**Kick-off: round robot vacuum cleaner, entry level**

Our retailers want a robot vacuum for flats with hard floors and short rugs. Their buyers find the mapping machines too dear and want one that simply goes round, cleans and comes home. Plan for 50,000 a year at a works cost of at most €45, battery included, dock and adapter not.

**Size and mass.** It must go under beds and sideboards: at most 90 mm high, and 340 mm across without bristles. Mass up to 3 kg.

**Cleaning.** Suction of 1,200 Pa at full power. 90 minutes on one charge in normal cleaning, for which you may plan on about 22 W in all. It carries 0.1 kg of dirt in at least 0.2 litres. It must also reach dirt along skirting boards.

**Driving.** At least 0.25 m/s on a hard floor. It climbs rug edges of 8 mm, never drives down a stair, and doesn't mark furniture that it meets.

**Use.** Indoors, among dust, hair and fluff, for 1,000 running hours. The owner empties it and takes out its brushes to clear hair without tools.

**Fits our present dock and adapter.** The adapter gives 19 V and 0.6 A through a 5.5 × 2.1 mm plug. The dock has two sprung contacts, 62 mm apart and 48 mm behind the robot's nose, which reach 12 mm above the floor.

**Standards.** IEC 60335-1 and 60335-2-2, with particular care round the battery.

**Who makes it.** We are an appliance maker with an assembly line and a toolroom. Our suppliers offer sheet metal, stamping, turning, milling, die casting, plastics and rubber moulding, extrusion, thermoforming, foam cutting, springs, cold heading, printing, circuit assembly, motors and batteries.

---

## What the brief asks of the machine

Loaded, the robot weighs about 2.6 kg, or 25.5 N. The worst drive case is both wheels climbing an 8 mm edge while the front support carries nothing: 12.8 N on each wheel. The worst energy case is 90 minutes at 22 W, or 33 Wh. The worst knock is 2.6 kg at full speed against a table leg.

## Finding its way under 90 mm

| Choice | Taken | Rejected, and why |
|---|---|---|
| Navigation | Infrared, touch and wheel counts | Laser turret: pack, board and deck already stack up to 71 mm; a 20 mm turret makes 91. It also eats into €45 |
| Battery | Four 18650 cells, 37.4 Wh | Three cells: 28 Wh × 0.9 / 22 W = 69 minutes |
| Fan's place | In the chassis | In the bin: scroll and motor take about 0.08 of its 0.27 litres, leaving 0.19, and every emptying parts a plug |
| Fan motor | Brushless | Brushed: cheaper, but 1,000 hours at 16,000 rpm wears out its brushes |
| Wheels | Sprung arms, 23 mm drop | Fixed: a wheel hangs free as soon as the belly rests on an edge |

The axle lies on the centre of the round body, so the robot turns on the spot without sweeping outside its own outline. The wheels run on a track of 202 mm. Between their wells, 177 mm apart, lies the main roller, 124 mm long, with its drive at one end.

The bin takes the rear. The pack lies 69.5 mm ahead of the axle, where its 0.205 kg outweighs the dirt: 14.2 kg mm against 0.1 × 97.5 = 9.8. Side-brush motors, bumper and main board also lie ahead, so the caster should stay loaded as the bin fills; weighing will show.

## Drive: speed, rug edges and grip

A brushed 370 motor turns at 4,300 rpm. Four spur stages (25/13, 34/12, 38/12, 38/13) give 50.4 to 1, so a 65 mm wheel turns at 85 rpm: 0.29 m/s.

An 8 mm edge touches the wheel 21.4 mm ahead of its axle. Climbing takes 12.8 N × 21.4 mm = 0.27 N m a wheel, above the rated 0.18 but well under the 0.6 peak. It also needs a grip of 21.4 / 24.5 = 0.87, so the tyre is notched TPE.

At peak torque the last mesh carries 0.6 N m / 13.3 mm = 45 N. On teeth of module 0.7 and 4.8 mm contact width that is 45 / (0.7 × 4.8 × 0.33) = 41 MPa, high for acetal and nylon, so the controller must cut stalls short; how soon must be worked out for warm teeth. Each output axle runs in a 688 ball bearing, which takes some 18 N of wheel load, and in a plain bore in the gear cover.

The gear case swings about the motor's axis. A long tension spring pulls about 16 N at a 20 mm lever, which presses the wheel down with 16 × 20 / 53 = 6 N. The pull falls to about 6 N at full drop. Traction presses the arm down too, so a spring that stayed strong would help it to jack the body up; on a rug edge it still may. The price is a hanging wheel that its spring presses with only 6 × 16 / 44 = 2 N. A switch reports the last 6 degrees of drop.

The caster's cup is a cone from 3.5 to 11 mm above the floor, so it rides up the edge instead of butting against it.

## Dirt, from floor to grille

Two side brushes of 70 mm radius sweep dirt in from beside the body. The roller turns at 1,200 rpm: its motor drives a toothed belt (36/15) and a gear pair (32/12). Rated torque is 0.045 N m, or 2.4 N at the bristle tips.

Air passes the bin, mesh, foam and pleated filter before it reaches the fan, which therefore sees clean air. The 56 mm impeller has a tip speed of 47 m/s. Half of 1.2 × 47² is 1,325 Pa, a fair estimate for backward-curved blades, before duct losses. The fan needs 0.009 N m, or 15 W, from a 20 W motor.

## Touching furniture, and stopping at stairs

The front shell slides 4 mm on four sleeves and presses a switch after 0.7 mm. A rubber strip goes round it. The chassis rim behind is set back 2 mm, so that the rubber still leads by 2 mm at full stroke.

Four cliff sensors look down. The front pair stands 19 mm ahead of the caster's contact while the caster trails. A full pack could give 0.29 × 16.8 / 12 = 0.41 m/s, which takes 17 mm to stop, so the controller must hold 0.29. At that speed and half a g of braking, 9 mm go in stopping, which leaves about 35 ms to react.

## Materials and processes at 50,000 a year

At this volume moulds pay for themselves, and each moulding can carry its own bosses, seats and hooks.

| Pieces | Material | Process, and what it asks |
|---|---|---|
| Chassis, top shell, battery door | Flame-rated ABS | Moulded; they enclose cells and board. The chassis is drafted to need no slides |
| Bumper cap and rail, roller tray, guard | ABS | Moulded; the guard's TPE lip is moulded on |
| Bin, filter frame, button, sensor window | PC | Moulded; tough, and the window grade passes infrared |
| Bin lid | PP | Moulded, with a 0.4 mm living hinge |
| Gear cases, wheel hubs, wheel housings | Glass-filled nylon | Moulded; stiff round bearings. One symmetrical gear case serves both sides |
| Gears | Acetal against nylon | Three-plate moulds, pin-gated for roundness |
| Fan housing, deck, impeller | Glass-filled PBT | Moulded; stable at small gaps |
| Centre panel | Acrylic | Moulded with its texture |
| Roller core; blades | PVC; EPDM | Extruded, cut to length; one section throughout |
| Buffer strip | EPDM | Compression moulded to its curve |
| Charging pads | Brass, nickel plated | Stamped; tabs folded over the floor |
| Caster stem | Steel | Cold headed, groove rolled |
| Gaskets | Foam | Die-cut, self-adhesive |

Motors, side-brush gearmotors, pack, switches, sensors, bearings, belt and filter are bought.

## Leads that move, and leads that must be reached

All leads but the pack's own end at sockets round the main board's edge. The wheel leads have slack at the arm's pivot. The keys' and front sensors' leads have loops, so both are plugged in while their shells still stand aside. The pack's lead lets it come right out before it is unplugged. A rocker switch in the battery line cuts every drive.

## Building and opening it

Pads, sensors, switch, jack and caster go into the chassis first. Wheel modules, roller unit, fan, brush motors and main board follow, mostly from above; pack, door and bin come next. The top shell takes eight screws from below, then the bumper slides on. Roller, guard and side brushes come last.

For repair the bumper comes off before the top shell, since its ring covers the shell's front ledge. The owner pinches two latches to drop the guard, shifts the roller 6.4 mm off its square drive and lifts it out. The bin draws out backward after a 3 mm press on its latch.

## Check against the brief

| Target | Verdict |
|---|---|
| 340 × 90 mm | Met: 306 × 80 |
| 3 kg | Met: about 2.5 by estimate |
| 1,200 Pa | To be tested; the margin before duct losses is only 10 %, and at 12 V the slower fan gives about 1,325 × (12 / 14.4)² = 920 Pa. The losses must be worked out, and a larger impeller or faster motor chosen |
| 90 minutes at about 22 W | To be tested; 37.4 × 0.9 / 22 gives 92 with a new pack. At full power (39 W) it is about 50 |
| 0.1 kg, 0.2 litres | Not shown: the gross volume is 91 cm² × 3 cm = 0.27 litres, but only 91 cm² × 0.85 cm = 0.08 litres lies below the inlet's sill. How much of it fills before dirt blocks the inlet is to be tested; if under 0.2, the inlet must move up |
| Skirting boards | To be tested. The rubber strip keeps a wall 152 mm away, so brushes of 66 mm radius, which reach 151, would miss it by at least 1 mm. Their 70 mm reach 85 + 70 = 155, but sweep right under the front cliff sensors. A run along a wall must show whether the 3 mm to spare outlast the bristles' bending and any gap that the robot keeps |
| 0.25 m/s | Met: 0.29 at 12 V, the pack's lowest voltage |
| 8 mm rug edges | To be tested; grip decides, and the roller guard hangs at 5.5 mm. Below a grip of 0.87 the tyre must be softer; a guard that catches needs ramped edges |
| Stairs | To be tested. Just after reversing, the caster points forward: its contact is then 5 mm behind the front sensors, and stopping from full speed takes 9. Until it trails again, the controller must therefore hold 0.1 m/s, which stops in 0.1² / (2 × 4.9) = 1 mm and leaves 4 mm / 0.1 m/s = 40 ms. How far this must last, and stops at full speed, are to be tested with the brushes turning; reaction time is short. No sensor looks down behind, so the robot may back only over floor that it has just crossed |
| No marks on furniture | To be tested. The knock holds 0.1 J and the bumper springs take about 0.01, so a blind hit reaches the stops. The force that 3 mm of rubber then passes on must be worked out, and the strip softened or thickened to suit |
| 1,000 hours | To be tested; brushed wheel, roller and side-brush motors are the doubt, and hair in the bearings. The pack wears too, over 1,000 / 1.5 = 667 charges: at 80 % capacity it runs 73 minutes. Its maker must state its life; it may need larger cells |
| Emptying and brushes without tools | Missed in part: bin and roller yes, but each side brush has one screw. Its hub must instead snap into a groove on the gearmotor's shaft, and its smooth cone needs a hold by which two fingers can pull it off. Still to be worked out are a catch that has room to spring between the tufts' roots, its force, and a hold that doesn't butt against rug edges; whether the brush stays on over rugs is to be tested |
| Dock and adapter | Fit met: pads 62 mm apart, 48 behind the nose, 9.6 above the floor, which presses the contacts down by 2.4; the jack fits the plug. Coming home isn't shown: no receiver for the dock's signal is drawn yet, and the present dock's data must tell us what it sends |
| IEC 60335 | To be tested. Protection board, thermistor, 5 A fuse and flame-rated ABS guard the pack; tests with shorts, overcharging and stalled motors must show whether they suffice |
| €45 | Not costed; quotes for parts and assembly must settle it before release. It is served by infrared sensing, brushed wheel motors, shared gear cases and a chassis mould without slides |

The model that follows still has the screwed side brushes and no receiver for the dock's signal; both changes hold up its release.

design.py (build123d, millimetres) builds the pieces and their assembly, and ends with product, the parts list, where each made piece names the folder of its shop programs. Part 1 of 4:

FILE: design.py
"""Round robot vacuum cleaner, 300 across and 80 high. Its nose points to -y, so +x is its left."""
import math

from build123d import *


# ---- Outside
BODY_R, SKIRT_R, SKIRT_Z = 150, 150.2, 26
BAND_Z, SEAM_R, SEAM_Z = 44, 148.6, 69
RIDGE_R, RIDGE_Z, DISH_ARC, SHOULDER_ARC = 136, 80, 38, 14
PANEL_R, PANEL_Z, PANEL_T = 121, 71, 1.5
SHELL_END_Y, BUMPER_END_Y, CRESCENT, PANEL_GAP = -3.5, -8.5, 4.2, 0.7
STRIP_R, STRIP_Z0, STRIP_Z1, STRIP_END_Y = 153, 31, 43.6, -17
BUTTON_D, BUTTON_Y, KEY_X = 30, -97, 8

# ---- Mouldings and their screws
DRAFT, WALL, SHELL_WALL, RIB = 0.6, 2.5, 2.2, 2
ROOT_R, RIB_ROOT_R = 1.2, 0.6  # inside corners
CORE_DRAFT, SHUT_OFF = 1, 3  # the lean of deep cells, and of edges along which a mould shuts
BOSS_D, PILOT, PILOT_DEPTH, CLEAR, CORE_D = 6.6, 2.3, 9, 3.3, 4  # for 2.9 screws
SMALL_BOSS_D, SMALL_PILOT, SMALL_CLEAR = 5.2, 1.75, 2.5  # for 2.2 screws
BOARD_T = 1.6

# ---- Chassis and top shell
FLOOR_Z, BELLY_R, RIM_R, RIM_Z, RIM_BACK = 10, 133, 149, 25.7, 2
FLOOR_TOP, FOOT_Z = FLOOR_Z + WALL, FLOOR_Z + WALL / 2
DECK_Z, DECK_TOP, LEDGE_R = PANEL_Z - PANEL_T - WALL, PANEL_Z - PANEL_T, 127
DECK_RIBS_X, DECK_RIBS_Y = (42, 64, 86), (-24, -4, 16, 36, 56)
REAR_WALL_R, REAR_WALL_Y, REAR_WALL_Z, FRONT_WALL_Y, FRONT_WALL_Z, BRACE_Z, CROSS_Z = 145.1, 107, 65, -119.7, 46, 50, 38
REAR_BLEND_FROM, REAR_BLEND_TO = -0.8, 47.5  # degrees from x
TOWER_TOP, TOWER_SEAT, TOWER_D, TOWER_BORE = 54, 50.8, 11.4, 7.2
BOARD_TOWER, MID_TOWER, SIDE_TOWER, WING_TOWER = (52, -92), (60, -33), (137, 14), (99, 90)
ROCKER_AT, ROCKER_Z = (104, 62), 15.2
JACK_ANGLE, JACK_R, JACK_Z = 28, 144.5, 36
VENT_Y, VENT_W, VENT_H, VENT_BAR, PLUG_SKIN, TIP_RELIEF_D = 71, 16, 3.7, 1.8, 1.5, 4
PAD_AT, PAD_SIZE, PAD_T, PAD_TAB, PAD_BEND = (31, -105), 18, 0.4, 5, 0.4
PAD_FACE, PAD_CORNER, PAD_LEG = 15.2, 1.5, WALL + 2.75
FRONT_CLIFF, SIDE_CLIFF, SIDE_CLIFF_TURN, CLIFF_Z = (30, -125), (111, -81.5), 54, 21.5

# ---- Bumper
STROKE = 4
RAIL_TOWER_R, RAIL_TOWER_ANGLES, SENSOR_Z, SENSOR_SPAN = 140.5, (10, 52, 82), 54, 55
SENSOR_R0, SENSOR_R1 = 135, 146
FRONT_GUIDE, SIDE_GUIDE, GUIDE_Z, SLEEVE_D = (52, -127), (138.5, -35), 23.5, 5.2
FRONT_FLOAT, SIDE_FLOAT, SIDE_PLAY = 1.5, 1.1, 0.4
PUSHER_Y, SPRING_SEAT_Y, BUMP_SPRING_D, BUMP_SWITCH_Y, BUMP_SWITCH_Z = -122.5, -104, 4.5, -117.8, 30.6
SWITCH_W, SWITCH_DEEP, SWITCH_T, SWITCH_PITCH, SWITCH_HOLE_Y = 19.8, 10.2, 6.4, 9.5, -7.3  # subminiature micro switch
PLUNGER_OUT, PLUNGER_TRAVEL, DROP_PRESS, TAG_L, TAG_W, TAG_PITCH = 4, 3.5, 1.8, 3.5, 3.2, 8

# ---- Drive wheels
WHEEL_D, WHEEL_W, HUB_D, TREADS, TYRE_KEYS, TYRE_KEY_W, TYRE_KEY_H = 65, 16, 53, 24, 6, 4, 1.5
CASE_X, WHEEL_GAP, CASE_DEPTH, PLATE, PIN_FLOOR = 110.5, 1.5, 13, 2, 0.5
THRUST_D, THRUST_H, END_PLAY, PIN_SLOT = 4.6, 0.7, 0.2, 0.2  # the gears run against pads, so that their gate marks clear the case
WHEEL_STAGES = ((0.5, 13, 25), (0.5, 12, 34), (0.6, 12, 38), (0.7, 13, 38))  # module, pinion, wheel
SHIFT, BACKLASH = 0.3, 0.12  # in modules
PINION_Z, FIRST_GEAR_Z, SECOND_GEAR_Z, THIRD_GEAR_Z, OUTPUT_GEAR_Z = (2.5, 7), (2.9, 6.4), (8.4, 12.2), (2.9, 7.2), (7.8, 12.6)
AXES = [sum(m * (a + b) / 2 for m, a, b in WHEEL_STAGES[:k]) for k in range(5)]
ARM, ARM_TILT, DROP = AXES[-1], 8, 27
PIVOT_Y, PIVOT_Z = -ARM * math.cos(math.radians(ARM_TILT)), WHEEL_D / 2 + ARM * math.sin(math.radians(ARM_TILT))
GEAR_PINS = [(x, 0) for x in AXES[1:4]]  # pins, teeth and the cover's bore are greased at assembly with a synthetic PTFE grease for plastics
NOSE_R, TAIL_R, LUG, LUG_R, JOURNAL_D, STUB_D = 15, 16.5, 20, 4, 27.6, 8
CASE_SCREWS, SPIGOT_D, SPIGOT_H = [(14, 11), (14, -11), (ARM + 19.5, 0)], 7, 1.2
WHEEL_MOTOR_D, WHEEL_MOTOR_L, WHEEL_MOTOR_HOLES = 24.4, 31, 17  # 370 motor
CURB_X0, CURB_X1, CURB_Y0, CURB_Y1, HOUSING_TOP = 88.5, 128.2, -71, 38, DECK_Z - 0.1
ROOF_STEP, HOUSING_ROOF, WINDOW_FLARE = 1.6, HOUSING_TOP - 1.3, 0.7
HOUSING_SCREWS = [(CURB_X0 - 4, -30), (CURB_X1 + 4, 0), (120, CURB_Y1 + 4)]
SPRING_X, SPRING_POST_Y, SPRING_POST_Z, SPRING_D, PEG_D, POST_PEG_D, PEG_END = 116.9, 29.5, 55, 6.5, 4, 4.2, 10
STRIKER_R, STRIKER_ANGLE, STRIKER_D = 17.5, 108, 2.6
DROPPED = math.radians(STRIKER_ANGLE - ARM_TILT - DROP)  # the striker reaches its switch in the last 6 degrees, so that a threshold doesn't trip it
DROP_SWITCH_AT = (99.5, PIVOT_Y + STRIKER_R * math.cos(DROPPED) + STRIKER_D / 2 + PLUNGER_OUT - DROP_PRESS)
DROP_SWITCH_Z = PIVOT_Z + STRIKER_R * math.sin(DROPPED) + 0.5 - SWITCH_T / 2

# ---- Caster and side brushes
CASTER_Y, TRAIL, CASTER_D, CASTER_W, CASTER_ROOF, CASTER_TOP = -113, 7, 18, 12, 26.2, 43
CUP_FOOT_R, CUP_Z, CUP_R, CUP_RIM_Z, FORK_ROOF = 8.5, 3.5, 16.5, 11, CASTER_D + 1.8  # a cone of 43 degrees, which rides up a sill
STEM_D, STEM_PLAY, STEM_END, STEM_DOME = 4, 0.15, CASTER_TOP + 3.5, 3
STEM_GROOVE_D, STEM_GROOVE, STEM_CORD = 3.2, (CASTER_TOP + 0.1, CASTER_TOP + 1.1), 0.6  # for the O-ring that keeps the caster in and seals nothing
BRUSH_AT, BRUSH_Z, BRUSH_WELL_D, BRUSH_REACH, BRUSH_TURN, BRUSH_SQUARE = (85, -88), 21, 29, 70, 35.5, 5  # the tips reach 3 past the buffer strip, to a wall beside it
BRUSH_MOTOR_TURN, BRUSH_EAR_R, BRUSH_EAR_ANGLES, BRUSH_EAR_T = 143, 20.5, (0, 106, -106), 2.4
BRUSH_FOOT_R, BRUSH_HUB_Z, BRUSH_HUB_R, BRUSH_RIM_Z = 7.5, 4.5, 13.8, 10  # a cone, like the caster's
TUFT_D, TUFT_Y, TUFT_ROOT, TUFT_Z, TUFT_RAKE, TUFT_TOE = 2.2, 2.7, 5, 10, 12, 1.3  # raked so that the floor bends the tips up by 4.6

# ---- Roller
ROLL_Y, ROLL_Z, TUNNEL_R, ROLL_TURN = 30, 18, 20, 45
ROLL_R, BLADE_R = ROLL_Z + 1, ROLL_Z + 0.5  # bristles and blades bite into the floor
TUNNEL_X0, TUNNEL_X1, TRAY_Z, FLANGE_Z, THROAT_X, THROAT_Z = -72, 66, 7.5, 22, 38, 37.6
TRAY_SCREWS = [(-64, 3), (22, 3), (-64, 56.8), (62, 56.8)]
SNAP_X, SNAP_FOOT, SNAP_OUT, SNAP_Z, SNAP_W, BARB = 49, 25.5, 25.75, FLANGE_Z + RIB + 0.1, 9, 1  # the guard's rear hooks
CLIP_X, CLIP_FOOT, CLIP_OUT, CLIP_Z, CLIP_BEND_Z, CLIP_W, FINGER_ROOM = 40.3, 24.75, 29.8, 19.1, 23.3, 14, 11  # its finger latches
MOUTH, LIP_T, LIP_KEYS_X, SCRAPER_X = 16.5, 1, (-63, -45, 44, 58), (TUNNEL_X0 + 4, TUNNEL_X1 - 4)
LIP_Y = ROLL_Y + MOUTH + LIP_T
CORE_X0, CORE_X1, CORE_R, CORE_SQUARE, DRIVE_SQUARE, DRIVE_SQUARE_L = -63.6, 60.4, 10, 9, 6, 6.6
CAP_X0, CAP_X1, CAP_SIZE, ROLL_SHIFT = -77, CORE_X0 - 3.3, 12, 6.4  # with the guard off, the roller shifts along its axis and off the square
ROLL_STAGE, PULLEY_TEETH, BELT_PITCH, BELT_W, BELT_Z = (0.6, 12, 32), (15, 36), 2, 5, 8.8  # GT2 belt
IDLER_ANGLE, BELT_ANGLE, BELT_SPAN, TAKE_UP, DRIVE_DEPTH, ROLLER_GEAR_Z, ROLLER_WEB_Z = 110, 160, 29.8, 0.6, 15.2, (2.5, 6.8), 4.6
DRIVE_X = TUNNEL_X1 + 2
DRIVE_MOUNT_R, DRIVE_MOUNT_ANGLES, DRIVE_SCREWS = 23.5, (65, 120), [(12.5, 11.5), (-16, 31.5), (-26, 6.5)]
ROLL_MOTOR_D, ROLL_MOTOR_L, ROLL_MOTOR_HOLES = 27.7, 38, 16  # 385 motor

# ---- Fan and ducts
FAN_AT, IMPELLER_D, BLADES, EYE_D = (-16, -12), 56, 9, 25
FAN_Z, FAN_SEAT_Z, IMPELLER_Z, SHROUD_Z, FAN_DECK_Z, DUCT_TOP, DUCT_X = 41, 38.6, 44, 50, 52.5, 62.5, 34
EXHAUST_ANGLE, EXHAUST_IN, EXHAUST_OUT, EXHAUST_L, FLARE, EXHAUST_R = 166, 33.5, 53.5, 104, 45, 147.3
FAN_SCREWS = [(-52, -8), (-40, -40.3), (14, -39.3), (-95.2, 67.2)]
FAN_MOTOR_D, FAN_MOTOR_L, FAN_MOTOR_HOLES = 28, 24, 16
COOLING_SLOTS, COOLING_PITCH, COOLING_W, COOLING_L = 5, 5.5, 3, 21  # under the fan motor

# ---- Bin
BAY_X, BAY_Y, BAY_CORNER, THROAT_Y, GASKET_T, BIN_WALL = 85, 63.2, 12, 63.45, 3, 3
BIN_X, BIN_Y, BIN_R, BIN_Z, BIN_TOP, BIN_BACK, BIN_RAIL_X = 84.4, 66.7, 148.4, 13, 63, 129, 60
BEAD_W, BEAD_PRESS, THROAT_WEB, DUCT_WEB = 1.2, 0.8, 4, 3.2  # narrow beads on the bin press the gaskets
INLET_X, INLET_Z0, INLET_Z1, FLAP_HINGE_Z, FLAP_T = 35, 24, 37.5, 39.5, 0.5
FRAME_Z, FRAME_TOP, FILTER_Y, FILTER_W, FILTER_L, FILTER_H, FOAM_T, MESH_T, LIFT_TAB_X = 46.3, 48.5, 97.5, 114, 44, 7.5, 3, 0.3, 70
LATCH_X, LATCH_Y, LATCH_Z, LATCH_TRAVEL, LATCH_SEAT_Z, CATCH_Y, CATCH_Z = 12.6, 137.5, 43, 3, 39.5, 142.2, 65.6
LID_SCREW, HINGE_Y, BACK_X, SIDE_Y, BIN_OUT, THUMB_X = (16.4, 139), 133.5, 52, 113, 95, 9.9
GATE_ROOM = 0.9  # between latch and partition, for the mark of the latch's gate
SEAL_W, SEAL_T, SEAL_PRESS, REBATE, LID_SEAL_PRESS = 3.1, 2, 0.8, 2, 0.6

# ---- Battery and boards
PACK, PACK_Y, WELL_X, WELL_Y, WELL_ROOF, DOOR_TOP, DOOR_SCREW_X = (70, 37, 37), -69.5, 35.6, 19.5, 51.5, 14.6, 56
NICHE_X, NICHE_Y, NICHE_ROOF, PLUG_AT, PLUG_END, SOCKET_END, CUSHION = 47.5, 16.5, 40, (42.6, PACK_Y + 1.5), 13, 6, (40, 16)
BOARD_Z, BOARD_X, BOARD_Y0, BOARD_Y1, BOARD_CORNER = 55.1, 62, -115, -45, 21
REAR_POST, FRONT_POST, BOARD_TOWER_HOLE = (56, -51), (31, -108), 8
KEY_BOARD_Z, KEY_SCREW_X, KEY_TOP, KEY_TRAVEL, KEY_PLAY, KEY_BOARD_Y1 = 60.4, 21, 66.3, 0.25, 0.3, -72  # for tact switches 4.3 high
SIDE_SOCKETS, CORNER_SOCKETS = {"drop": -58.5, "wheel": -70.6, "brush": -81.2}, {"side cliff": 14.2, "bump": 22.4}
FRONT_SOCKETS = {"left cliff": 20.5, "pads": 8, "sensors": -6, "right cliff": -20.5}
REAR_SOCKETS = {"switch": 47.5, "jack": 37.8, "battery": 26, "roller": 15.5, "keys": -26, "fan": -46}
SENSOR_SOCKET_ANGLE, SOCKET_RISE = -84.8, 2.3


def polar(r, angle, about=(0, 0)):
    return about[0] + r * math.cos(math.radians(angle)), about[1] + r * math.sin(math.radians(angle))


def paired(*places):
    """Each place on the left, and its twin on the right."""
    return [(side * x, y) for x, y in places for side in (1, -1)]


def lean(height, draft=DRAFT):
    return height * math.tan(math.radians(draft))


TOWERS = paired(BOARD_TOWER, MID_TOWER, SIDE_TOWER, WING_TOWER)
RAIL_TOWERS = paired(*(polar(RAIL_TOWER_R, a - 90) for a in RAIL_TOWER_ANGLES))
GUIDES = paired(FRONT_GUIDE, SIDE_GUIDE)
BOARD_POSTS = paired(REAR_POST, FRONT_POST)
BRUSH_SCREWS = paired(*(polar(BRUSH_EAR_R, BRUSH_MOTOR_TURN + a, BRUSH_AT) for a in BRUSH_EAR_ANGLES))
BUMP_SCREWS = paired(*((FRONT_GUIDE[0] + s * SWITCH_PITCH / 2, BUMP_SWITCH_Y - SWITCH_HOLE_Y) for s in (1, -1)))
DROP_SCREWS = [(DROP_SWITCH_AT[0] + s * SWITCH_PITCH / 2, DROP_SWITCH_AT[1] - SWITCH_HOLE_Y) for s in (1, -1)]
DOOR_SCREWS = paired((DOOR_SCREW_X, PACK_Y))
KEY_SCREWS = paired((KEY_SCREW_X, BUTTON_Y))
SNAPS = [Pos(at) for at in paired((SNAP_X, ROLL_Y))]
CLIPS = [Pos(at) * Rot(Z=180) for at in paired((CLIP_X, ROLL_Y))]
LIP_KEYS = [(x, LIP_Y + 2.4) for x in LIP_KEYS_X]
CLIFFS = [*(Pos(p) for p in paired(FRONT_CLIFF)), *(Pos(p) * Rot(Z=s * SIDE_CLIFF_TURN) for p, s in zip(paired(SIDE_CLIFF), (1, -1)))]
IDLER = polar(ROLL_STAGE[0] * (ROLL_STAGE[1] + ROLL_STAGE[2]) / 2, IDLER_ANGLE)  # its pin and teeth take the gear cases' grease; the belt stays dry
ROLL_MOTOR_AT = polar(BELT_SPAN, BELT_ANGLE, IDLER)
DRIVE_MOUNTS = [polar(DRIVE_MOUNT_R, a) for a in DRIVE_MOUNT_ANGLES]
RAMP_W, RAMP_END, ARM_FLARE = 2 * THROAT_X - 0.4, (BAY_Y - 3.1, FLANGE_Z - 3.4), 1  # of the roller guard
TRAY_MOUNTS = [(ROLL_Y + y, ROLL_Z + z) for y, z in DRIVE_MOUNTS]
DRIVE_PLANE = Plane((DRIVE_X, ROLL_Y, ROLL_Z), (0, 1, 0), (1, 0, 0))
PLUG_PLANE = Plane((*PLUG_AT, NICHE_ROOF), (0, 1, 0), (0, 0, -1))
JACK_PLANE = Plane((*polar(JACK_R, JACK_ANGLE), JACK_Z), (0, 0, 1), (*polar(1, JACK_ANGLE), 0))
FLAP_PLANE = Plane((0, BIN_Y + BIN_WALL + FLAP_T + lean(BIN_TOP), 0), (1, 0, 0), (0, *polar(-1, DRAFT)))
VENT_PLANE = Plane((-CURB_X0, VENT_Y, (FAN_Z + SHELL_WALL + FAN_DECK_Z) / 2), (0, 1, 0), (-1, 0, 0))
TUFTS = [Rot(Z=arm) * Pos(TUFT_ROOT, s * TUFT_Y) * Rot(Z=-s * TUFT_TOE) for arm in (0, 180) for s in (1, -1)]
TUFT_PLANE = Plane((0, 0, TUFT_Z), (0, 1, 0), (math.cos(math.radians(TUFT_RAKE)), 0, -math.sin(math.radians(TUFT_RAKE))))

# The main board's sockets: the middle of each mouth on the board's edge, and the angle that it faces
SOCKETS = {**{name: ((x, BOARD_Y0), -90) for name, x in FRONT_SOCKETS.items()}, **{name: ((x, BOARD_Y1), 90) for name, x in REAR_SOCKETS.items()},
           **{f"{hand} {name}": ((side * BOARD_X, y), 90 - 90 * side) for hand, side in (("left", 1), ("right", -1)) for name, y in SIDE_SOCKETS.items()},
           **{f"{hand} {name}": (polar(along, -90 - 45 * side, (side * BOARD_X, BOARD_Y0 + BOARD_CORNER)), 45 * side - 90)
              for hand, side in (("left", 1), ("right", -1)) for name, along in CORNER_SOCKETS.items()}}


# ---- Sketches and features that many pieces share

def discs(d, *places):
    with BuildSketch() as sketch:
        with Locations(*(places or [(0, 0)])):
            Circle(d / 2)
    return sketch.sketch


def rect(x0, x1, y0, y1, r=0):
    with BuildSketch() as sketch:
        with Locations(((x0 + x1) / 2, (y0 + y1) / 2)):
            RectangleRounded(x1 - x0, y1 - y0, r) if r else Rectangle(x1 - x0, y1 - y0)
    return sketch.sketch


def centred(w, h, r=0):
    return rect(-w / 2, w / 2, -h / 2, h / 2, r)


def outline(*points, r=0):
    """A closed outline. A third number with a point is the radius of the arc that leads to it; r rounds the corners."""
    with BuildSketch() as sketch:
        with BuildLine():
            for a, b in zip(points, points[1:] + points[:1]):
                RadiusArc(a[:2], b[:2], b[2]) if len(b) > 2 else Line(a[:2], b)
        make_face()
        if r:
            fillet(sketch.vertices(), r)
    return sketch.sketch


def wrap(*circles):
    """The outline of a band laid round circles (centre, radius), listed anticlockwise."""
    normals = []
    for (a, ra), (b, rb) in zip(circles, circles[1:] + circles[:1]):
        normals.append(math.degrees(math.atan2(b[1] - a[1], b[0] - a[0]) - math.acos((ra - rb) / math.dist(a, b))))
    with BuildSketch() as sketch:
        with BuildLine():
            for k, (at, r) in enumerate(circles):
                start, end = normals[k - 1], normals[k]
                ThreePointArc(polar(r, start, at), polar(r, start + (end - start) % 360 / 2, at), polar(r, end, at))
                to, to_r = circles[(k + 1) % len(circles)]
                Line(polar(r, end, at), polar(to_r, end, to))
        make_face()
    return sketch.sketch


def joined(*sketches, less=(), within=None):
    with BuildSketch() as sketch:
        add(sketches)
        if less:
            add(less, mode=Mode.SUBTRACT)
        if within:
            add(within, mode=Mode.INTERSECT)
    return sketch.sketch


def both(shape):
    """The sketch and its mirror image on the robot's other side."""
    with BuildSketch() as sketch:
        add(shape)
        mirror(about=Plane.YZ)
    return sketch.sketch


def copies(shape, places):
    return joined(*(place * shape for place in places))


def slotted(d, reach, *places):
    """Holes drawn out along x by reach to each side."""
    return joined(*(wrap(((x - reach, y), d / 2), ((x + reach, y), d / 2)) for x, y in places or [(0, 0)]))


def around(shape, count, start=0):
    return copies(shape, [Rot(Z=start + 360 / count * k) for k in range(count)])


def flatted(d, across):
    """A motor shaft's D section."""
    return joined(discs(d), less=[rect(across - d / 2, d, -d, d)])


def teeth(module, count, shift, phase=0):
    """Involute spur teeth of 20 degrees, the first centred on phase."""
    pitch_r, pressure = module * count / 2, math.radians(20)
    base, tip, root = pitch_r * math.cos(pressure), pitch_r + module * (1 + shift), pitch_r - module * (1.25 - shift)
    involute = lambda a: math.tan(a) - a
    thick = math.pi / 2 + 2 * shift * math.tan(pressure) - BACKLASH
    half = lambda r: math.degrees(thick / count + involute(pressure) - involute(math.acos(min(base / r, 1))))
    low = base if base > root + 0.1 else root
    flank = (low, (low + tip) / 2, tip)
    with BuildSketch() as sketch:
        with BuildLine():
            for k in range(count):
                mid, step = phase + 360 / count * k, 360 / count
                for side in (-1, 1):
                    ThreePointArc(*(polar(r, mid + side * half(r)) for r in flank))
                    if low > root:
                        Line(polar(root, mid + side * half(low)), polar(low, mid + side * half(low)))
                Line(polar(tip, mid - half(tip)), polar(tip, mid + half(tip)))
                Line(polar(root, mid + half(low)), polar(root, mid + step - half(low)))
        make_face()
    return sketch.sketch


def pinion_teeth(stage, phase=0):
    return teeth(stage[0], stage[1], SHIFT, phase)


def wheel_teeth(stage, phase=0):
    return teeth(stage[0], stage[2], -SHIFT, phase + 180 + 180 / stage[2])


def stand(prism, z0, z1, mode=Mode.ADD):
    """Sets a shape that was built upward from 0 on the level z0, pointing toward z1."""
    if z1 < z0:
        prism = mirror(prism, Plane.XY, mode=Mode.PRIVATE)
    add(Pos(Z=z0) * prism, mode=mode)


def rise(sketch, z0, z1, draft=DRAFT, mode=Mode.ADD, r=0):
    """Extrudes a sketch from z0 to z1, up or down; it narrows by the draft on its way. r rounds its far end."""
    prism = extrude(sketch, abs(z1 - z0), taper=draft, mode=Mode.PRIVATE)
    if r:
        prism = Part([solid.fillet(r, solid.edges().group_by(Axis.Z)[-1]) for solid in prism.solids()])
    stand(prism, z0, z1, mode)


def sink(sketch, z0, z1, draft=DRAFT, r=0):
    """A pocket with its mouth at z0 and its floor at z1, where r rounds its corners."""
    rise(sketch, z0, z1, draft, Mode.SUBTRACT, r)


def rooted(sketch, z0, z1, r=ROOT_R, draft=DRAFT, toe=0):
    """Walls, ribs or bosses that rise from a face at z0, and blend into it with the radius r. toe trims the blend's feather edge."""
    walls = []
    for face in sketch.faces():
        with BuildPart() as wall:
            rise(centred(4 * BODY_R, 4 * BODY_R), 0, -1, 0)
            rise(face, 0, abs(z1 - z0), draft)
            fillet(wall.faces().filter_by(Plane.XY).sort_by(SortBy.AREA)[-2].inner_wires().edges(), r)
            split(bisect_by=Plane.XY.offset(toe))
        walls += wall.solids()
    stand(Part(walls), z0, z1)


def rounded(sketch, r):
    with BuildSketch() as smooth:
        add(sketch)
        fillet(smooth.vertices(), r)
    return smooth.sketch


def bore(d, z0, z1, *places):
    sink(discs(d, *places), z0, z1, 0)


def lead_in(hole, z, way, size=0.3):
    """Chamfers a hole's mouth at z; way is 1 if the hole runs upward from there."""
    sink(offset(hole, size, kind=Kind.INTERSECTION, mode=Mode.PRIVATE), z, z + way * (size + 0.1), 45)


def turn(*points, mode=Mode.ADD):
    """Revolves an outline of (r, z) about z."""
    revolve(Plane.XZ * outline(*points), Axis.Z, mode=mode)


def along_x(sketch, x0, x1, mode=Mode.ADD):
    """Extrudes a sketch of (y, z)."""
    extrude(Plane.YZ.offset(x0) * sketch, x1 - x0, dir=(1, 0, 0), mode=mode)


def along_y(sketch, y0, y1, mode=Mode.ADD):
    """Extrudes a sketch of (x, z)."""
    extrude(Plane.XZ.offset(-y0) * sketch, y1 - y0, dir=(0, 1, 0), mode=mode)


def pillars(places, top):
    on_floor(discs(BOSS_D + 2 * lean(top - FLOOR_TOP), *places), top)


def pillar_holes(places, top, depth=PILOT_DEPTH, floor=FLOOR_Z, pilot=PILOT, core=CORE_D):
    """A pilot from above; a tall pillar is cored from below."""
    sink(discs(pilot, *places), top, top - depth)
    if top - depth - floor > 6:
        sink(discs(core, *places), floor, top - depth - 1.5)


def ties(places, toward, w=RIB):
    """Ribs that tie bosses to the points where they meet a wall."""
    return joined(*(wrap((a, w / 2), (b, w / 2)) for a, b in zip(places, toward)))


def braces(*places, w=WALL + 0.2):
    """A run of ribs from boss to boss."""
    return ties(places, places[1:], w)


def junctions(a, b, top):
    """Rounds the upright corners in which two walls on the chassis floor meet, given their plans."""
    with BuildSketch() as plan:
        add([a, b])
        corners = plan.vertices().filter_by(lambda vertex: all(min(wire.distance_to(vertex) for wire in each.wires()) < 1e-4 for each in (a, b)))
        fillet(corners, ROOT_R)
    arcs = [plan.edges().filter_by(GeomType.CIRCLE).sort_by_distance(corner)[0] for corner in corners]
    centres = [tuple(arc.arc_center)[:2] for arc in arcs]
    kites = [outline(at, *(tuple(Vector(at) + (Vector(point) - at) * 1.9)[:2] for point in (arc @ 0, corner, arc @ 1))) for at, arc, corner in zip(centres, arcs, corners)]
    with BuildPart() as blends:
        rise(joined(*kites), FLOOR_Z, top, 0)
        sink(discs(2 * (ROOT_R + lean(top - FLOOR_Z)), *centres), top, FLOOR_Z)
    stand(blends.part, 0, top)


def on_floor(sketch, top, meets=()):
    """Walls, ribs or bosses on the chassis floor, blended into it and into the walls that they meet. The blends run out just under the faces."""
    rooted(sketch, FLOOR_TOP - 0.05, top, toe=0.02)
    for wall in meets:
        junctions(sketch, wall, top)


def floor_ribs(top, *places, w=WALL + 0.2, twins=False, start=None):
    """A run of ribs on the chassis floor, from boss to boss, or from the wall start on; twins repeats it on the other side."""
    for k, ends in enumerate(zip(places, places[1:])):
        on_floor(both(braces(*ends, w=w)) if twins else braces(*ends, w=w), top, [start] if start and k == 0 else [])


# ---- Chassis

def bay(grow=0):
    x, y, corner = BAY_X + grow, BAY_Y - grow, BAY_CORNER + 0.6 * grow
    return outline((corner - x, y), (x - corner, y), (x, y + corner), (x, 170), (-x, 170), (-x, y + corner))


def curb(grow=0):
    return rect(CURB_X0 - grow, CURB_X1 + grow, CURB_Y0 - grow, CURB_Y1 + grow)


def housing_ears(d):
    walls = [(CURB_X0 + 1 - d / 2, HOUSING_SCREWS[0][1]), (CURB_X1 - 1 + d / 2, HOUSING_SCREWS[1][1]), (HOUSING_SCREWS[2][0], CURB_Y1 - 1 + d / 2)]
    return joined(discs(d, *HOUSING_SCREWS), copies(centred(d, d - 1), [Pos(p) for p in walls[:2]]), Pos(walls[2]) * centred(d - 1, d))


def nose_window(grow=0):
    """The corner where the gear case's nose comes close to the bumper."""
    return rect(119 - grow, CURB_X1 + 3, CURB_Y0 - 3, -61 + grow)


def door_shapes(grow=0):
    """The door covers the pack, the niches and the two screw bosses."""
    x, y = WELL_X + WALL + grow, WELL_Y + WALL + grow
    return (rect(-x, x, PACK_Y - y, PACK_Y + y, 3 + grow), battery_niches(WALL + grow),
            rect(-DOOR_SCREW_X - 5 - grow, DOOR_SCREW_X + 5 + grow, PACK_Y - 5.5 - grow, PACK_Y + 5.5 + grow, 4.5 + grow))


def battery_well(grow=0):
    return rect(-WELL_X - grow, WELL_X + grow, PACK_Y - WELL_Y - grow, PACK_Y + WELL_Y + grow, 1.5 + grow)


def battery_niches(grow=0):
    """One at each end of the pack: on the left for its plug, with a finger's room on both sides; on the right for its lead."""
    return rect(-NICHE_X - grow, NICHE_X + grow, PACK_Y - NICHE_Y - grow, PACK_Y + WELL_Y + grow, 1 + grow)


def guide_pockets(grow=0):
    (fx, fy), (sx, sy), r = FRONT_GUIDE, SIDE_GUIDE, 5.6 + grow
    return both(joined(rect(fx - r - FRONT_FLOAT + 0.4, fx + r + FRONT_FLOAT - 0.4, fy - r, SPRING_SEAT_Y + 1 + grow, 2 + grow), wrap(((sx, sy), r), ((sx, sy + STROKE), r))))


def sleeve_slot(at, inward, outward):
    """Its ends are the bumper's stops. Hit on a flank, the bumper swings about the far side's sleeve, and presses the near switch alone."""
    r = SLEEVE_D / 2
    return Pos(at) * rect(-r - inward, r + outward, -r, r + STROKE, r)


def finger_wells(grow=0):
    """Ahead of the guard's latches, whose barbs catch on their roofs."""
    return copies(rect(-CLIP_W / 2 - 1 - grow, CLIP_W / 2 + 1 + grow, TUNNEL_R + 1.55 * grow, CLIP_OUT + FINGER_ROOM + grow), CLIPS)


def stem_flutes():
    return centred(STEM_D + 2, 2.1)


def stem_bore():
    """The caster's bore, with the two flutes through which its core pin forms the bridge."""
    return Pos(0, CASTER_Y) * joined(discs(STEM_D + STEM_PLAY), stem_flutes())


def cliff_pockets(grow=0):
    return copies(centred(16 + 2 * grow, 9 + 2 * grow, 1 + grow), CLIFFS)


def rocker_pocket(grow=0):
    return Pos(ROCKER_AT) * centred(22.4 + 2 * grow, 16.4 + 2 * grow, 1 + grow)


def rear_wall_blend():
    """Fills the corner between the rear wall and the belly's slope, as (r, z)."""
    r = REAR_WALL_R - 3.1
    z = FLOOR_TOP + (r - BELLY_R + 1) * (RIM_Z - FLOOR_TOP) / (RIM_R - BELLY_R - 2)
    return outline((r - 1.1, z - 1.1, 4), (r + 0.5, z - 0.5), (r + 0.1, z + 1.5))


def make_chassis():
    curb_lean, bay_lean = lean(PIVOT_Z - FOOT_Z), lean(DECK_Z - FLOOR_TOP)
    post, gx, beside_tray = (SPRING_X, SPRING_POST_Y), FRONT_GUIDE[0], (-CURB_X0 - 0.4, TRAY_SCREWS[0][1])
    bay_walls, curbs, front_wall = bay(2.8), both(curb(curb_lean)), rect(-40.5, 40.5, FRONT_WALL_Y - 1.3, FRONT_WALL_Y + 1.3)
    with BuildPart() as chassis:
        # Walls of the bin's bay and of the wheel wells
        on_floor(bay_walls, DECK_Z - 0.1)
        on_floor(curbs, PIVOT_Z)
        on_floor(both(ties(HOUSING_SCREWS, [(CURB_X0, HOUSING_SCREWS[0][1]), (CURB_X1, HOUSING_SCREWS[1][1]), (HOUSING_SCREWS[2][0], CURB_Y1)], BOSS_D + 2 * curb_lean)), PIVOT_Z, [curbs])
        sink(both(rounded(curb(-RIB), ROOT_R + 0.5)), PIVOT_Z, FLOOR_TOP, r=ROOT_R)
        pillars(paired(post), SPRING_POST_Z)
        on_floor(both(ties([post], [(SPRING_X, CURB_Y1 - 1.2)], WALL)), PIVOT_Z - 1)
        on_floor(both(rect(SPRING_X - 1.6, SPRING_X + 1.6, SPRING_POST_Y, CURB_Y1 - 2.4)), SPRING_POST_Z - 1)
        rise(discs(POST_PEG_D, *paired(post)), SPRING_POST_Z, HOUSING_TOP - 0.4)
        # Towers and pillars
        on_floor(discs(TOWER_D, *TOWERS), TOWER_TOP)
        pillars(BOARD_POSTS, BOARD_Z)
        pillars(FAN_SCREWS, FAN_Z)
        pillars(TRAY_SCREWS, FLANGE_Z)
        on_floor(ties(TRAY_SCREWS[2:], [(x, BAY_Y - 1.6) for x, _ in TRAY_SCREWS[2:]], 4), FLANGE_Z - 1)
        pillars(BRUSH_SCREWS, BRUSH_Z)
        floor_ribs(BRUSH_Z - 0.5, BRUSH_SCREWS[4], SIDE_CLIFF, w=5, twins=True)
        rise(both(ties(BRUSH_SCREWS[::2], [BRUSH_AT] * 3, 5.6)), FOOT_Z, BRUSH_Z - 0.5)
        pillars(DOOR_SCREWS, DOOR_TOP + 9.5)
        # Rear wall under the skirt, dust wall behind the bumper, and the braces between the bosses
        jack_gap = Rot(Z=JACK_ANGLE) * rect(130, 160, -7.8, 7.8)
        inside = joined(discs(2 * REAR_WALL_R - 6.4), within=rect(-160, 160, -160, REAR_WALL_Y - 3.2))
        rise(joined(discs(2 * REAR_WALL_R), less=[inside, jack_gap, bay(1)], within=rect(-160, 160, SHELL_END_Y + 1, REAR_WALL_Y)), FOOT_Z, REAR_WALL_Z)
        junctions(rect(-BAY_X - 10, BAY_X + 10, REAR_WALL_Y - 3.15, REAR_WALL_Y - 0.05), bay_walls, REAR_WALL_Z)
        on_floor(front_wall, FRONT_WALL_Z)
        on_floor(both(braces((FRONT_POST[0], FRONT_WALL_Y + 0.5), (FRONT_POST[0], PACK_Y - WELL_Y - 1.5))), FRONT_WALL_Z - 1, [front_wall, battery_well(WALL)])
        floor_ribs(BRACE_Z, MID_TOWER, REAR_POST, DOOR_SCREWS[0], BOARD_TOWER, twins=True)
        floor_ribs(BRACE_Z, (BAY_X + 1.8, WING_TOWER[1]), WING_TOWER, twins=True, start=bay_walls)
        floor_ribs(CROSS_Z, HOUSING_SCREWS[0], MID_TOWER, FAN_SCREWS[2], FAN_SCREWS[1], TOWERS[3], paired(HOUSING_SCREWS[0])[1])
        floor_ribs(FLANGE_Z - 1, MID_TOWER, TRAY_SCREWS[1], FAN_SCREWS[2], w=RIB)
        floor_ribs(FLANGE_Z - 1, beside_tray, TRAY_SCREWS[0], FAN_SCREWS[0], FAN_SCREWS[1], w=RIB)
        # Bulkheads carry the wheel wells' load to the battery well, round the roller to the bay, and to the rear wall
        floor_ribs(CROSS_Z - 4, DOOR_SCREWS[0], (CURB_X0 + 0.4, PACK_Y), twins=True)
        floor_ribs(CROSS_Z, (CURB_X0 + 2.6, CURB_Y1 - 0.4), (CURB_X0 + 2.4, ROCKER_AT[1] + 10), WING_TOWER, start=curbs)
        floor_ribs(CROSS_Z, (-CURB_X0 - 2.6, CURB_Y1 - 0.4), FAN_SCREWS[3], TOWERS[7], start=curbs)
        on_floor(both(ties([SIDE_TOWER, WING_TOWER], [(CURB_X1 - 0.4, SIDE_TOWER[1]), polar(REAR_WALL_R - 2, 42)], WALL + 0.2)), CROSS_Z)
        floor_ribs(CROSS_Z, (beside_tray[0], FAN_SCREWS[0][1]), FAN_SCREWS[0], TOWERS[3], start=curbs)
        # Wells that open downward
        for part in door_shapes(WALL + 0.2):
            on_floor(part, DOOR_TOP + WALL)
        rise(battery_well(WALL), DOOR_TOP, WELL_ROOF + SHELL_WALL)
        rise(battery_niches(WALL), DOOR_TOP, NICHE_ROOF + RIB)
        rise(both(braces(BOARD_TOWER, (NICHE_X - 1.5, PACK_Y - NICHE_Y + 1), w=8)), DOOR_TOP, NICHE_ROOF + 1)
        on_floor(discs(2 * (CUP_R + 3.2), (0, CASTER_Y)), CASTER_ROOF + WALL, [front_wall])
        rooted(discs(STEM_D + 6.4, (0, CASTER_Y)), CASTER_ROOF + WALL - 0.05, CASTER_TOP, toe=0.02)
        rise(rect(-1.3, 1.3, FRONT_WALL_Y, CASTER_Y), CASTER_ROOF, CASTER_TOP)
        # The caster's stem bears with its domed tip on a bridge
        rise(Pos(0, CASTER_Y) * both(rect(STEM_D / 2 + 0.7, STEM_D / 2 + 2.7, -1.6, 1.6)), CASTER_TOP, STEM_END + 3)
        sink(Pos(0, CASTER_Y) * stem_flutes(), CASTER_TOP, STEM_END, SHUT_OFF)
        rise(Pos(0, CASTER_Y) * centred(STEM_D + 3, 1.7), STEM_END, STEM_END + 3, 0)
        on_floor(finger_wells(RIB), CLIP_Z - 0.1)
        on_floor(discs(BRUSH_WELL_D + 2 * WALL, *paired(BRUSH_AT)), BRUSH_Z)
        on_floor(both(rect(BRUSH_AT[0] - 8, BRUSH_AT[0] + 8, BRUSH_AT[1], CURB_Y0 + 1)), BRUSH_Z - 0.5)
        on_floor(guide_pockets(SHELL_WALL), RIM_Z)
        on_floor(cliff_pockets(RIB), CLIFF_Z)
        on_floor(rocker_pocket(RIB), ROCKER_Z + RIB)
        # Cradles of the bumper springs, which the switches close
        rise(both(rect(gx - 4.5, gx + 4.5, BUMP_SWITCH_Y + 6, SPRING_SEAT_Y + RIB)), RIM_Z, BUMP_SWITCH_Z)
        rise(discs(SMALL_BOSS_D, *BUMP_SCREWS), RIM_Z, BUMP_SWITCH_Z)
        sink(both(rect(gx - 2.5, gx + 2.5, BUMP_SWITCH_Y - 1, SPRING_SEAT_Y)), BUMP_SWITCH_Z, RIM_Z)
        rise(Rot(Z=JACK_ANGLE) * rect(JACK_R - WALL - 0.2, JACK_R + 0.2, -9, 9), FOOT_Z + 5, JACK_Z + 7)
        # The belly
        turn((BELLY_R - 1.5, FLOOR_Z), (RIM_R - 1.5, RIM_Z - 0.8), (RIM_R - 1.6, RIM_Z), (SEAM_R - 2.7, DECK_Z), (200, DECK_Z), (200, FLOOR_Z), mode=Mode.SUBTRACT)
        turn((0, FLOOR_Z), (BELLY_R, FLOOR_Z), (RIM_R, RIM_Z - 0.8), (RIM_R, RIM_Z), (RIM_R - 3, RIM_Z), (BELLY_R - 1, FLOOR_TOP), (0, FLOOR_TOP))
        for start in (REAR_BLEND_FROM, 180 - REAR_BLEND_TO):
            revolve(Rot(Z=start) * (Plane.XZ * rear_wall_blend()), Axis.Z, REAR_BLEND_TO - REAR_BLEND_FROM)
        # In front the rim stands back, so that the buffer strip meets a wall first, even at full stroke
        sink(joined(rect(-160, 160, -160, STRIP_END_Y), less=[discs(2 * RIM_R, (0, RIM_BACK))]), FLOOR_Z, RIM_Z + 1, 0)
        sink(joined(scroll(RIB + 0.6, 5), less=[discs(2 * REAR_WALL_R - 8)]), REAR_WALL_Z + 1, FAN_Z)
        # Bay, with the notch for both ducts, and the bin's rails and stops
        sink(rounded(bay(bay_lean), RIB), DECK_Z, FLOOR_TOP, r=ROOT_R)
        sink(rect(-THROAT_X - 3, THROAT_X + 3, BAY_Y - 5, BAY_Y + 2), DECK_Z, FLANGE_Z)
        rise(both(rect(BIN_RAIL_X - 1, BIN_RAIL_X + 1, BAY_Y - 1, 116)), FOOT_Z, BIN_Z, 0)
        rise(both(rect(BIN_RAIL_X - 6, BIN_RAIL_X - 4, BAY_Y - 1, BIN_Y - 0.1)), FOOT_Z, BIN_Z + 7)
        # Wheel slots and the saddles of the arms
        sink(both(outline((CURB_X0 + 2.5, -46), (CURB_X1 - 2.4, -46), (CURB_X1 - 2.4, 25), (CASE_X, 25), (CASE_X, 35), (CURB_X0 + 2.5, 35))), FLOOR_Z - 1, FLOOR_Z + 7, 0)
        sink(both(nose_window()), PIVOT_Z + 1, PIVOT_Z - NOSE_R - 1.5)
        for side in (1, -1):
            saddles(side)
        # Pockets from below
        sink(joined(*door_shapes(0.2)), FLOOR_Z, DOOR_TOP)
        sink(battery_well(), DOOR_TOP, WELL_ROOF, r=1)
        sink(battery_niches(), DOOR_TOP, NICHE_ROOF)
        sink(discs(2 * (CUP_R + 0.8), (0, CASTER_Y)), FLOOR_Z, CASTER_ROOF, r=ROOT_R)
        sink(discs(BRUSH_WELL_D, *paired(BRUSH_AT)), FLOOR_Z, BRUSH_Z - WALL, r=ROOT_R)
        sink(guide_pockets(), FLOOR_Z, GUIDE_Z)
        sink(cliff_pockets(), FLOOR_Z, CLIFF_Z - RIB)
        sink(rocker_pocket(), FLOOR_Z, ROCKER_Z)
        sink(finger_wells(), FLOOR_Z, CLIP_Z - 0.1 - RIB)
        sink(discs(TOWER_BORE, *TOWERS), FLOOR_Z, TOWER_SEAT)
        # Openings
        tray = joined(rect(CAP_X0 - ROLL_SHIFT - 2.8, DRIVE_X, ROLL_Y - 8.8, ROLL_Y + 8.8), rect(TUNNEL_X0 - 2.6, DRIVE_X + 0.5, ROLL_Y - 22.8, ROLL_Y + 22.8),
                      rect(DRIVE_X, DRIVE_X + 19.6, ROLL_Y - 19, ROLL_Y + 15), rect(-THROAT_X - 2.6, THROAT_X + 2.6, ROLL_Y, BAY_Y - 2.9),
                      copies(rect(-SNAP_W / 2 - 0.6, SNAP_W / 2 + 0.6, 20, SNAP_OUT + BARB + 0.5), SNAPS))
        sink(tray, FLOOR_Z - 1, FLOOR_TOP + 1, 0)
        sink(copies(rect(-CLIP_W / 2 - 0.9, CLIP_W / 2 + 0.9, TUNNEL_R, CLIP_OUT + 0.1), CLIPS), CLIP_Z - 3, CLIP_Z, 0)
        sink(copies(centred(12.2, 6.2), CLIFFS), CLIFF_Z - 3, CLIFF_Z + 1, 0)
        sink(Pos(PLUG_AT) * centred(8.2, 12.2), NICHE_ROOF - 1, NICHE_ROOF + 3, 0)
        sink(Pos(ROCKER_AT) * centred(19.2, 12.9), ROCKER_Z - 1, ROCKER_Z + 3, 0)  # KCD1 rocker switch
        sink(both(joined(sleeve_slot(FRONT_GUIDE, FRONT_FLOAT, FRONT_FLOAT), sleeve_slot(SIDE_GUIDE, SIDE_FLOAT, SIDE_PLAY))), GUIDE_Z - 1, RIM_Z + 1, 0)
        sink(copies(both(rect(PAD_SIZE / 2 - 0.8, PAD_SIZE / 2 + 0.4, -PAD_TAB / 2 - 0.2, PAD_TAB / 2 + 0.2)), [Pos(p) for p in paired(PAD_AT)]), FLOOR_Z - 1, FLOOR_TOP + 1, 0)
        sink(Pos(FAN_AT) * slotted(COOLING_W, COOLING_L / 2, *((0, COOLING_PITCH * (k - COOLING_SLOTS // 2)) for k in range(COOLING_SLOTS))), FLOOR_Z - 1, FLOOR_TOP + 1, 0)
        extrude(JACK_PLANE.offset(1) * wrap(((0, 0), 4.1), ((9, 0), 4.3)), -5, mode=Mode.SUBTRACT)
        sink(stem_bore(), CASTER_ROOF, CASTER_TOP, 0)
        lead_in(discs(STEM_D + STEM_PLAY, (0, CASTER_Y)), CASTER_ROOF, 1, 0.5)
        bore(10, BRUSH_Z - 3, BRUSH_Z, *paired(BRUSH_AT))
        # Screw holes
        bore(CLEAR, TOWER_SEAT, TOWER_TOP, *TOWERS)
        bore(BOSS_D + 0.3, TOWER_TOP, TOWER_TOP - 1, *TOWERS)
        sink(discs(PILOT, *DOOR_SCREWS), DOOR_TOP, DOOR_TOP + 8.2)
        bore(SMALL_PILOT, BUMP_SWITCH_Z, GUIDE_Z - 0.2, *BUMP_SCREWS)
        pillar_holes(BOARD_POSTS, BOARD_Z)
        pillar_holes(FAN_SCREWS, FAN_Z, 9.5)
        pillar_holes(paired(*HOUSING_SCREWS), PIVOT_Z)
        pillar_holes(TRAY_SCREWS, FLANGE_Z)
        pillar_holes(BRUSH_SCREWS, BRUSH_Z)
        sink(discs(CORE_D, *paired(post)), FLOOR_Z, SPRING_POST_Z - 8)
    return chassis.part


def make_battery_door():
    with BuildPart() as door:
        rise(joined(*door_shapes()), FLOOR_Z, DOOR_TOP)
        sink(joined(battery_well(0.3), battery_niches(0.3), within=rect(-NICHE_X, NICHE_X, PACK_Y - 15.6, PACK_Y + WELL_Y + 1)), DOOR_TOP, FLOOR_TOP)
        # The ears end short of their recess, which leaves room for the gate's mark
        rise(centred(2 * (DOOR_SCREW_X + 4.5), 2 * BODY_R), FLOOR_Z, DOOR_TOP, mode=Mode.INTERSECT)
        bore(6.2, FLOOR_Z, FLOOR_Z + 2.5, *DOOR_SCREWS)
        bore(CLEAR, FLOOR_Z, DOOR_TOP, *DOOR_SCREWS)
    return door.part


def make_battery_pad():
    with BuildPart() as pad:
        rise(centred(*CUSHION, 2), 0, FOAM_T, 0)
    return pad.part

def pad_section(tips_bent):
    """The section of a charging pad's tabs, which pass through the floor and are folded over on it."""
    x, r, t = PAD_SIZE / 2, PAD_BEND, PAD_T
    with BuildSketch() as sketch:
        with BuildLine():
            top = [(x - t / 2, WALL + t / 2), (x - 3, WALL + t / 2)] if tips_bent else [(x - t / 2, PAD_LEG)]
            path = FilletPolyline((0, -t / 2), (x - t / 2, -t / 2), *top, radius=r + t / 2)
        trace(path, t)
    return both(sketch.sketch)


def make_charging_pad(tips_bent=True):
    with BuildPart() as pad:
        rise(centred(PAD_FACE, PAD_SIZE, PAD_CORNER), -PAD_T, 0, 0)
        along_y(pad_section(tips_bent), -PAD_TAB / 2, PAD_TAB / 2)
    return pad.part


# ---- Top shell and button

def shoulder():
    """The outside of dish, ridge and shoulder, and their inside back to the dish, as (r, z)."""
    return ([(RIDGE_R, RIDGE_Z, -DISH_ARC), (SEAM_R, SEAM_Z, SHOULDER_ARC)],
            [(SEAM_R - 2.3, SEAM_Z), (RIDGE_R + 0.7, RIDGE_Z - 2.4, SHELL_WALL - SHOULDER_ARC), (PANEL_R + 3.2, DECK_TOP + 0.3, DISH_ARC + SHELL_WALL)])


def turn_shoulder(*points):
    """Revolves an outline that contains the shoulder, and rounds the crease under its ridge."""
    with BuildSketch(Plane.XZ) as section:
        add(outline(*points))
        fillet(section.vertices().sort_by_distance(shoulder()[1][1][:2])[0], WALL)
    add(revolve(section.sketch, Axis.Z, mode=Mode.PRIVATE))


def above_shoulder():
    """Trims bosses and ribs inside the shoulder's wall."""
    turn((PANEL_R + 1, DECK_TOP + 0.6), (RIDGE_R + 0.3, RIDGE_Z - 1.2, -DISH_ARC - 1), (SEAM_R - 1.1, SEAM_Z, SHOULDER_ARC - 1), (170, SEAM_Z), (170, 90), (PANEL_R + 1, 90), mode=Mode.SUBTRACT)


def boss_roots(piece, places):
    """The edges along which the bosses at these places meet the shoulder."""
    near = lambda edge: any(math.dist(tuple(edge @ 0.5)[:2], at) < BOSS_D for at in places)
    return piece.edges().filter_by(GeomType.BSPLINE).filter_by(near)


def bin_notch():
    """As (x, z). Where the skirt stands upright, the notch's edges lean instead."""
    x, foot = BAY_X + lean(CATCH_Z - BAND_Z), SKIRT_Z - 1
    half = [(x + lean(BAND_Z - foot, SHUT_OFF), foot), (x, BAND_Z), (BAY_X, CATCH_Z)]
    return outline(*half, *((-u, z) for u, z in reversed(half)))


def jack_notch():
    return JACK_PLANE * wrap(((0, 0), 5.8), ((-12, 0), 5.8 + lean(12, SHUT_OFF)))


def deck_cells():
    spans = lambda ribs: [(a + 0.85, b - 0.85) for a, b in zip(ribs, ribs[1:])]
    return both(joined(*(rect(*x, *y, ROOT_R) for x in spans(DECK_RIBS_X) for y in spans(DECK_RIBS_Y))))


def grille():
    """Four slots in the skirt, before the fan's exhaust."""
    return VENT_PLANE * slotted(VENT_H, (VENT_W - VENT_H) / 2, *paired(*(((VENT_W + VENT_BAR) / 2, s * (VENT_H + VENT_BAR) / 2) for s in (1, -1))))


def make_top_shell():
    outer, inner = shoulder()
    boss_end, under_ridge = TOWER_TOP - 1, paired(SIDE_TOWER, WING_TOWER)
    with BuildPart() as shell:
        rise(both(discs(BOSS_D + 2 * lean(RIDGE_Z - boss_end), *under_ridge[1::2])), RIDGE_Z, boss_end)
        rise(rect(-10, 10, CATCH_Y - 0.1, CATCH_Y + 1.7), RIDGE_Z, CATCH_Z)
        rise(both(rect(4.2, 5.8, CATCH_Y + 1, SEAM_R - 1.4)), RIDGE_Z, CATCH_Z)
        above_shoulder()
        turn_shoulder((0, DECK_Z), (0, DECK_TOP), (PANEL_R + 0.2, DECK_TOP), (PANEL_R + 0.2, PANEL_Z), *outer, (BODY_R, BAND_Z), (SKIRT_R, SKIRT_Z),
                      (SKIRT_R - SHELL_WALL, SKIRT_Z), (BODY_R - WALL, BAND_Z), *inner, (PANEL_R + 2.6, DECK_Z))
        fillet(boss_roots(shell, under_ridge), RIB_ROOT_R)
        # The bumper takes the front half; a ledge stays under its ring
        sink(rect(-160, 160, -160, SHELL_END_Y), SKIRT_Z - 1, RIDGE_Z + 1, 0)
        rise(joined(discs(2 * LEDGE_R), within=rect(-PANEL_R - 2, PANEL_R + 2, -160, SHELL_END_Y)), DECK_Z, DECK_TOP, 0)
        # Notches for bin and jack, and the exhaust grille
        along_y(bin_notch(), 100, 160, Mode.SUBTRACT)
        extrude(jack_notch(), 9, mode=Mode.SUBTRACT)
        extrude(grille(), BODY_R, mode=Mode.SUBTRACT)
        rooted(discs(BOSS_D + 2 * lean(DECK_Z - boss_end), *paired(BOARD_TOWER, MID_TOWER)), DECK_Z, boss_end)
        rooted(discs(SMALL_BOSS_D, *KEY_SCREWS), DECK_Z, KEY_BOARD_Z + BOARD_T, RIB_ROOT_R)
        rooted(both(rect(BIN_RAIL_X - 0.6, BIN_RAIL_X + 0.6, BIN_Y, 106)), DECK_Z, BIN_TOP + 2.3, RIB_ROOT_R, 0)
        # A grid of ribs stiffens the deck; it is shallow over the duct
        rooted(joined(*(rect(-DECK_RIBS_X[0], DECK_RIBS_X[0], y - 0.7, y + 0.7) for y in DECK_RIBS_Y)), DECK_Z, DECK_Z - 2, RIB_ROOT_R, 0)
        rooted(both(rect(DECK_RIBS_X[0] - 0.9, DECK_RIBS_X[-1] + 0.9, DECK_RIBS_Y[0] - 0.9, DECK_RIBS_Y[-1] + 0.9)), DECK_Z, DECK_Z - 5.5, RIB_ROOT_R)
        sink(deck_cells(), DECK_Z - 5.5, DECK_Z, r=RIB_ROOT_R)
        bore(BUTTON_D + 0.5, DECK_Z, DECK_TOP, (0, BUTTON_Y))
        sink(discs(8), DECK_TOP, DECK_TOP - 0.8, r=RIB_ROOT_R)  # for the mark of the panel's gate
        # Room for the tall plugs of battery and switch; a flame-rated skin stays between them and the panel
        sink(rect(REAR_SOCKETS["battery"] - 7.5, REAR_SOCKETS["switch"] + 5.5, BOARD_Y1 - 17, BOARD_Y1 + 3, 2), DECK_Z, DECK_TOP - PLUG_SKIN, 0)
        sink(discs(TIP_RELIEF_D, *paired(*DROP_SCREWS)), DECK_Z, DECK_TOP - PLUG_SKIN)  # room for the tips of the drop switches' screws
        sink(discs(PILOT, *paired(BOARD_TOWER, MID_TOWER)), boss_end, DECK_Z)
        sink(discs(PILOT, *under_ridge), boss_end, RIDGE_Z - 5)
        bore(SMALL_PILOT, KEY_BOARD_Z + BOARD_T, DECK_Z + 1.2, *KEY_SCREWS)
    return shell.part


def make_centre_panel():
    with BuildPart() as panel:
        rise(discs(2 * PANEL_R), 0, PANEL_T, 0)
        bore(BUTTON_D + 0.8, 0, PANEL_T, (0, BUTTON_Y))
        fillet(panel.edges().group_by(Axis.Z)[-1], 0.4)
    return panel.part


def make_button():
    flange = DECK_Z - KEY_PLAY - 1.2
    with BuildPart() as button:
        rise(discs(BUTTON_D), DECK_Z - KEY_PLAY, PANEL_Z)
        fillet(button.edges().group_by(Axis.Z)[-1], 0.5)
        rise(joined(discs(BUTTON_D + 4), centred(2 * KEY_SCREW_X, 9, 1), less=[discs(SMALL_BOSS_D + 0.5, *paired((KEY_SCREW_X, 0)))]), flange, DECK_Z - KEY_PLAY, 0)
        sink(discs(BUTTON_D - 3), flange, PANEL_Z - 1.6)
        rise(discs(2.4, *paired((KEY_X, 0))), PANEL_Z - 1, KEY_TOP)
    return button.part


# ---- Bumper

def behind_bumper():
    sink(rect(-170, 170, BUMPER_END_Y, 170), SKIRT_Z - 1, RIDGE_Z + 1, 0)


def make_bumper_cap():
    outer, inner = shoulder()
    on_board, board_top = RAIL_TOWERS[:4], SENSOR_Z + BOARD_T
    with BuildPart() as cap:
        rise(discs(BOSS_D + 0.3, *on_board), RIDGE_Z, board_top)
        rise(discs(BOSS_D + 0.3, *RAIL_TOWERS[4:]), RIDGE_Z, SENSOR_Z)
        above_shoulder()
        turn_shoulder((PANEL_R, DECK_TOP + 0.3), (PANEL_R, PANEL_Z), *outer, *inner)
        fillet(boss_roots(cap, RAIL_TOWERS), RIB_ROOT_R)
        behind_bumper()
        bore(2 * (PANEL_R + PANEL_GAP), DECK_Z, RIDGE_Z, (0, -CRESCENT))
        sink(discs(PILOT, *RAIL_TOWERS), SENSOR_Z, RIDGE_Z - 4.5)
    return cap.part


def make_window_band():
    foot, head = BAND_Z - 1.8, SEAM_Z + 1.3
    with BuildPart() as band:
        turn((BODY_R, BAND_Z), (SEAM_R, SEAM_Z), (SEAM_R - 3, SEAM_Z), (SEAM_R - 3, head), (SEAM_R - 4.2, head), (SEAM_R - 4.2, SEAM_Z - 2), (SEAM_R - 2.4, SEAM_Z - 2),
             (BODY_R - 2.6, foot), (BODY_R - 1.15, foot), (BODY_R - 1.15, BAND_Z))
        behind_bumper()
        sink(rect(-5.2, 5.2, -160, -140), foot - 1, BAND_Z, 0)
    return band.part


def make_bumper_rail():
    gx, gy = FRONT_GUIDE
    radial = [Rot(Z=math.degrees(math.atan2(y, x))) for x, y in RAIL_TOWERS]
    with BuildPart() as rail:
        # Towers, with the ribs that back the window band
        rise(copies(rect(RAIL_TOWER_R, BODY_R - 1, -1.1, 1.1), radial), SKIRT_Z, SENSOR_Z)
        turn((BODY_R - 2.7, BAND_Z - 2), (SEAM_R - 2.5, SEAM_Z - 2), (160, SEAM_Z - 2), (160, BAND_Z - 2), mode=Mode.SUBTRACT)
        rise(discs(10.8, *RAIL_TOWERS), SKIRT_Z, SENSOR_Z)
        # An inner wall stiffens the nose
        rise(braces((gx, gy), *RAIL_TOWERS[:2], (-gx, gy), w=WALL), SKIRT_Z, SENSOR_Z - 3)
        # Tabs and bosses for the sleeves; the front ones also press springs and switches
        tabs = both(joined(rect(gx - 6, gx + 6, -160, PUSHER_Y), rect(SIDE_GUIDE[0] - 4.5, 160, SIDE_GUIDE[1] - 5.5, SIDE_GUIDE[1] + 5.5)))
        rise(joined(tabs, copies(rect(RAIL_TOWER_R, 160, -5.8, 5.8), radial), within=discs(2 * BODY_R - 2)), SKIRT_Z, SKIRT_Z + SHELL_WALL, 0)
        rise(discs(BOSS_D, *GUIDES), SKIRT_Z, SKIRT_Z + 11.5)
        rise(both(rect(gx - 4, gx + 4, PUSHER_Y - RIB, PUSHER_Y)), SKIRT_Z, SKIRT_Z + 10)
        rise(both(Pos(gx, PUSHER_Y) * both(rect(2.5, 3.9, -1, 1.2))), SKIRT_Z, SKIRT_Z + 4.5)
        rise(joined(both(rect(gx - 1, gx + 1, -160, gy)), within=discs(2 * BODY_R - 2)), SKIRT_Z, SKIRT_Z + 9)
        turn((SKIRT_R, SKIRT_Z), (BODY_R, BAND_Z), (BODY_R - 1, BAND_Z), (BODY_R - 1, BAND_Z - 2), (BODY_R - 2.4, BAND_Z - 2), (BODY_R - 2.6, SKIRT_Z))
        rise(rect(-5, 5, 0.6 - BODY_R, 2.2 - BODY_R), BAND_Z - 3, BAND_Z, 0)
        behind_bumper()
        sink(discs(6.8, *RAIL_TOWERS), SKIRT_Z, SENSOR_Z - SHELL_WALL)
        bore(CLEAR, SKIRT_Z, SENSOR_Z, *RAIL_TOWERS)
        sink(discs(PILOT, *GUIDES), SKIRT_Z, SKIRT_Z + 10)
    return rail.part
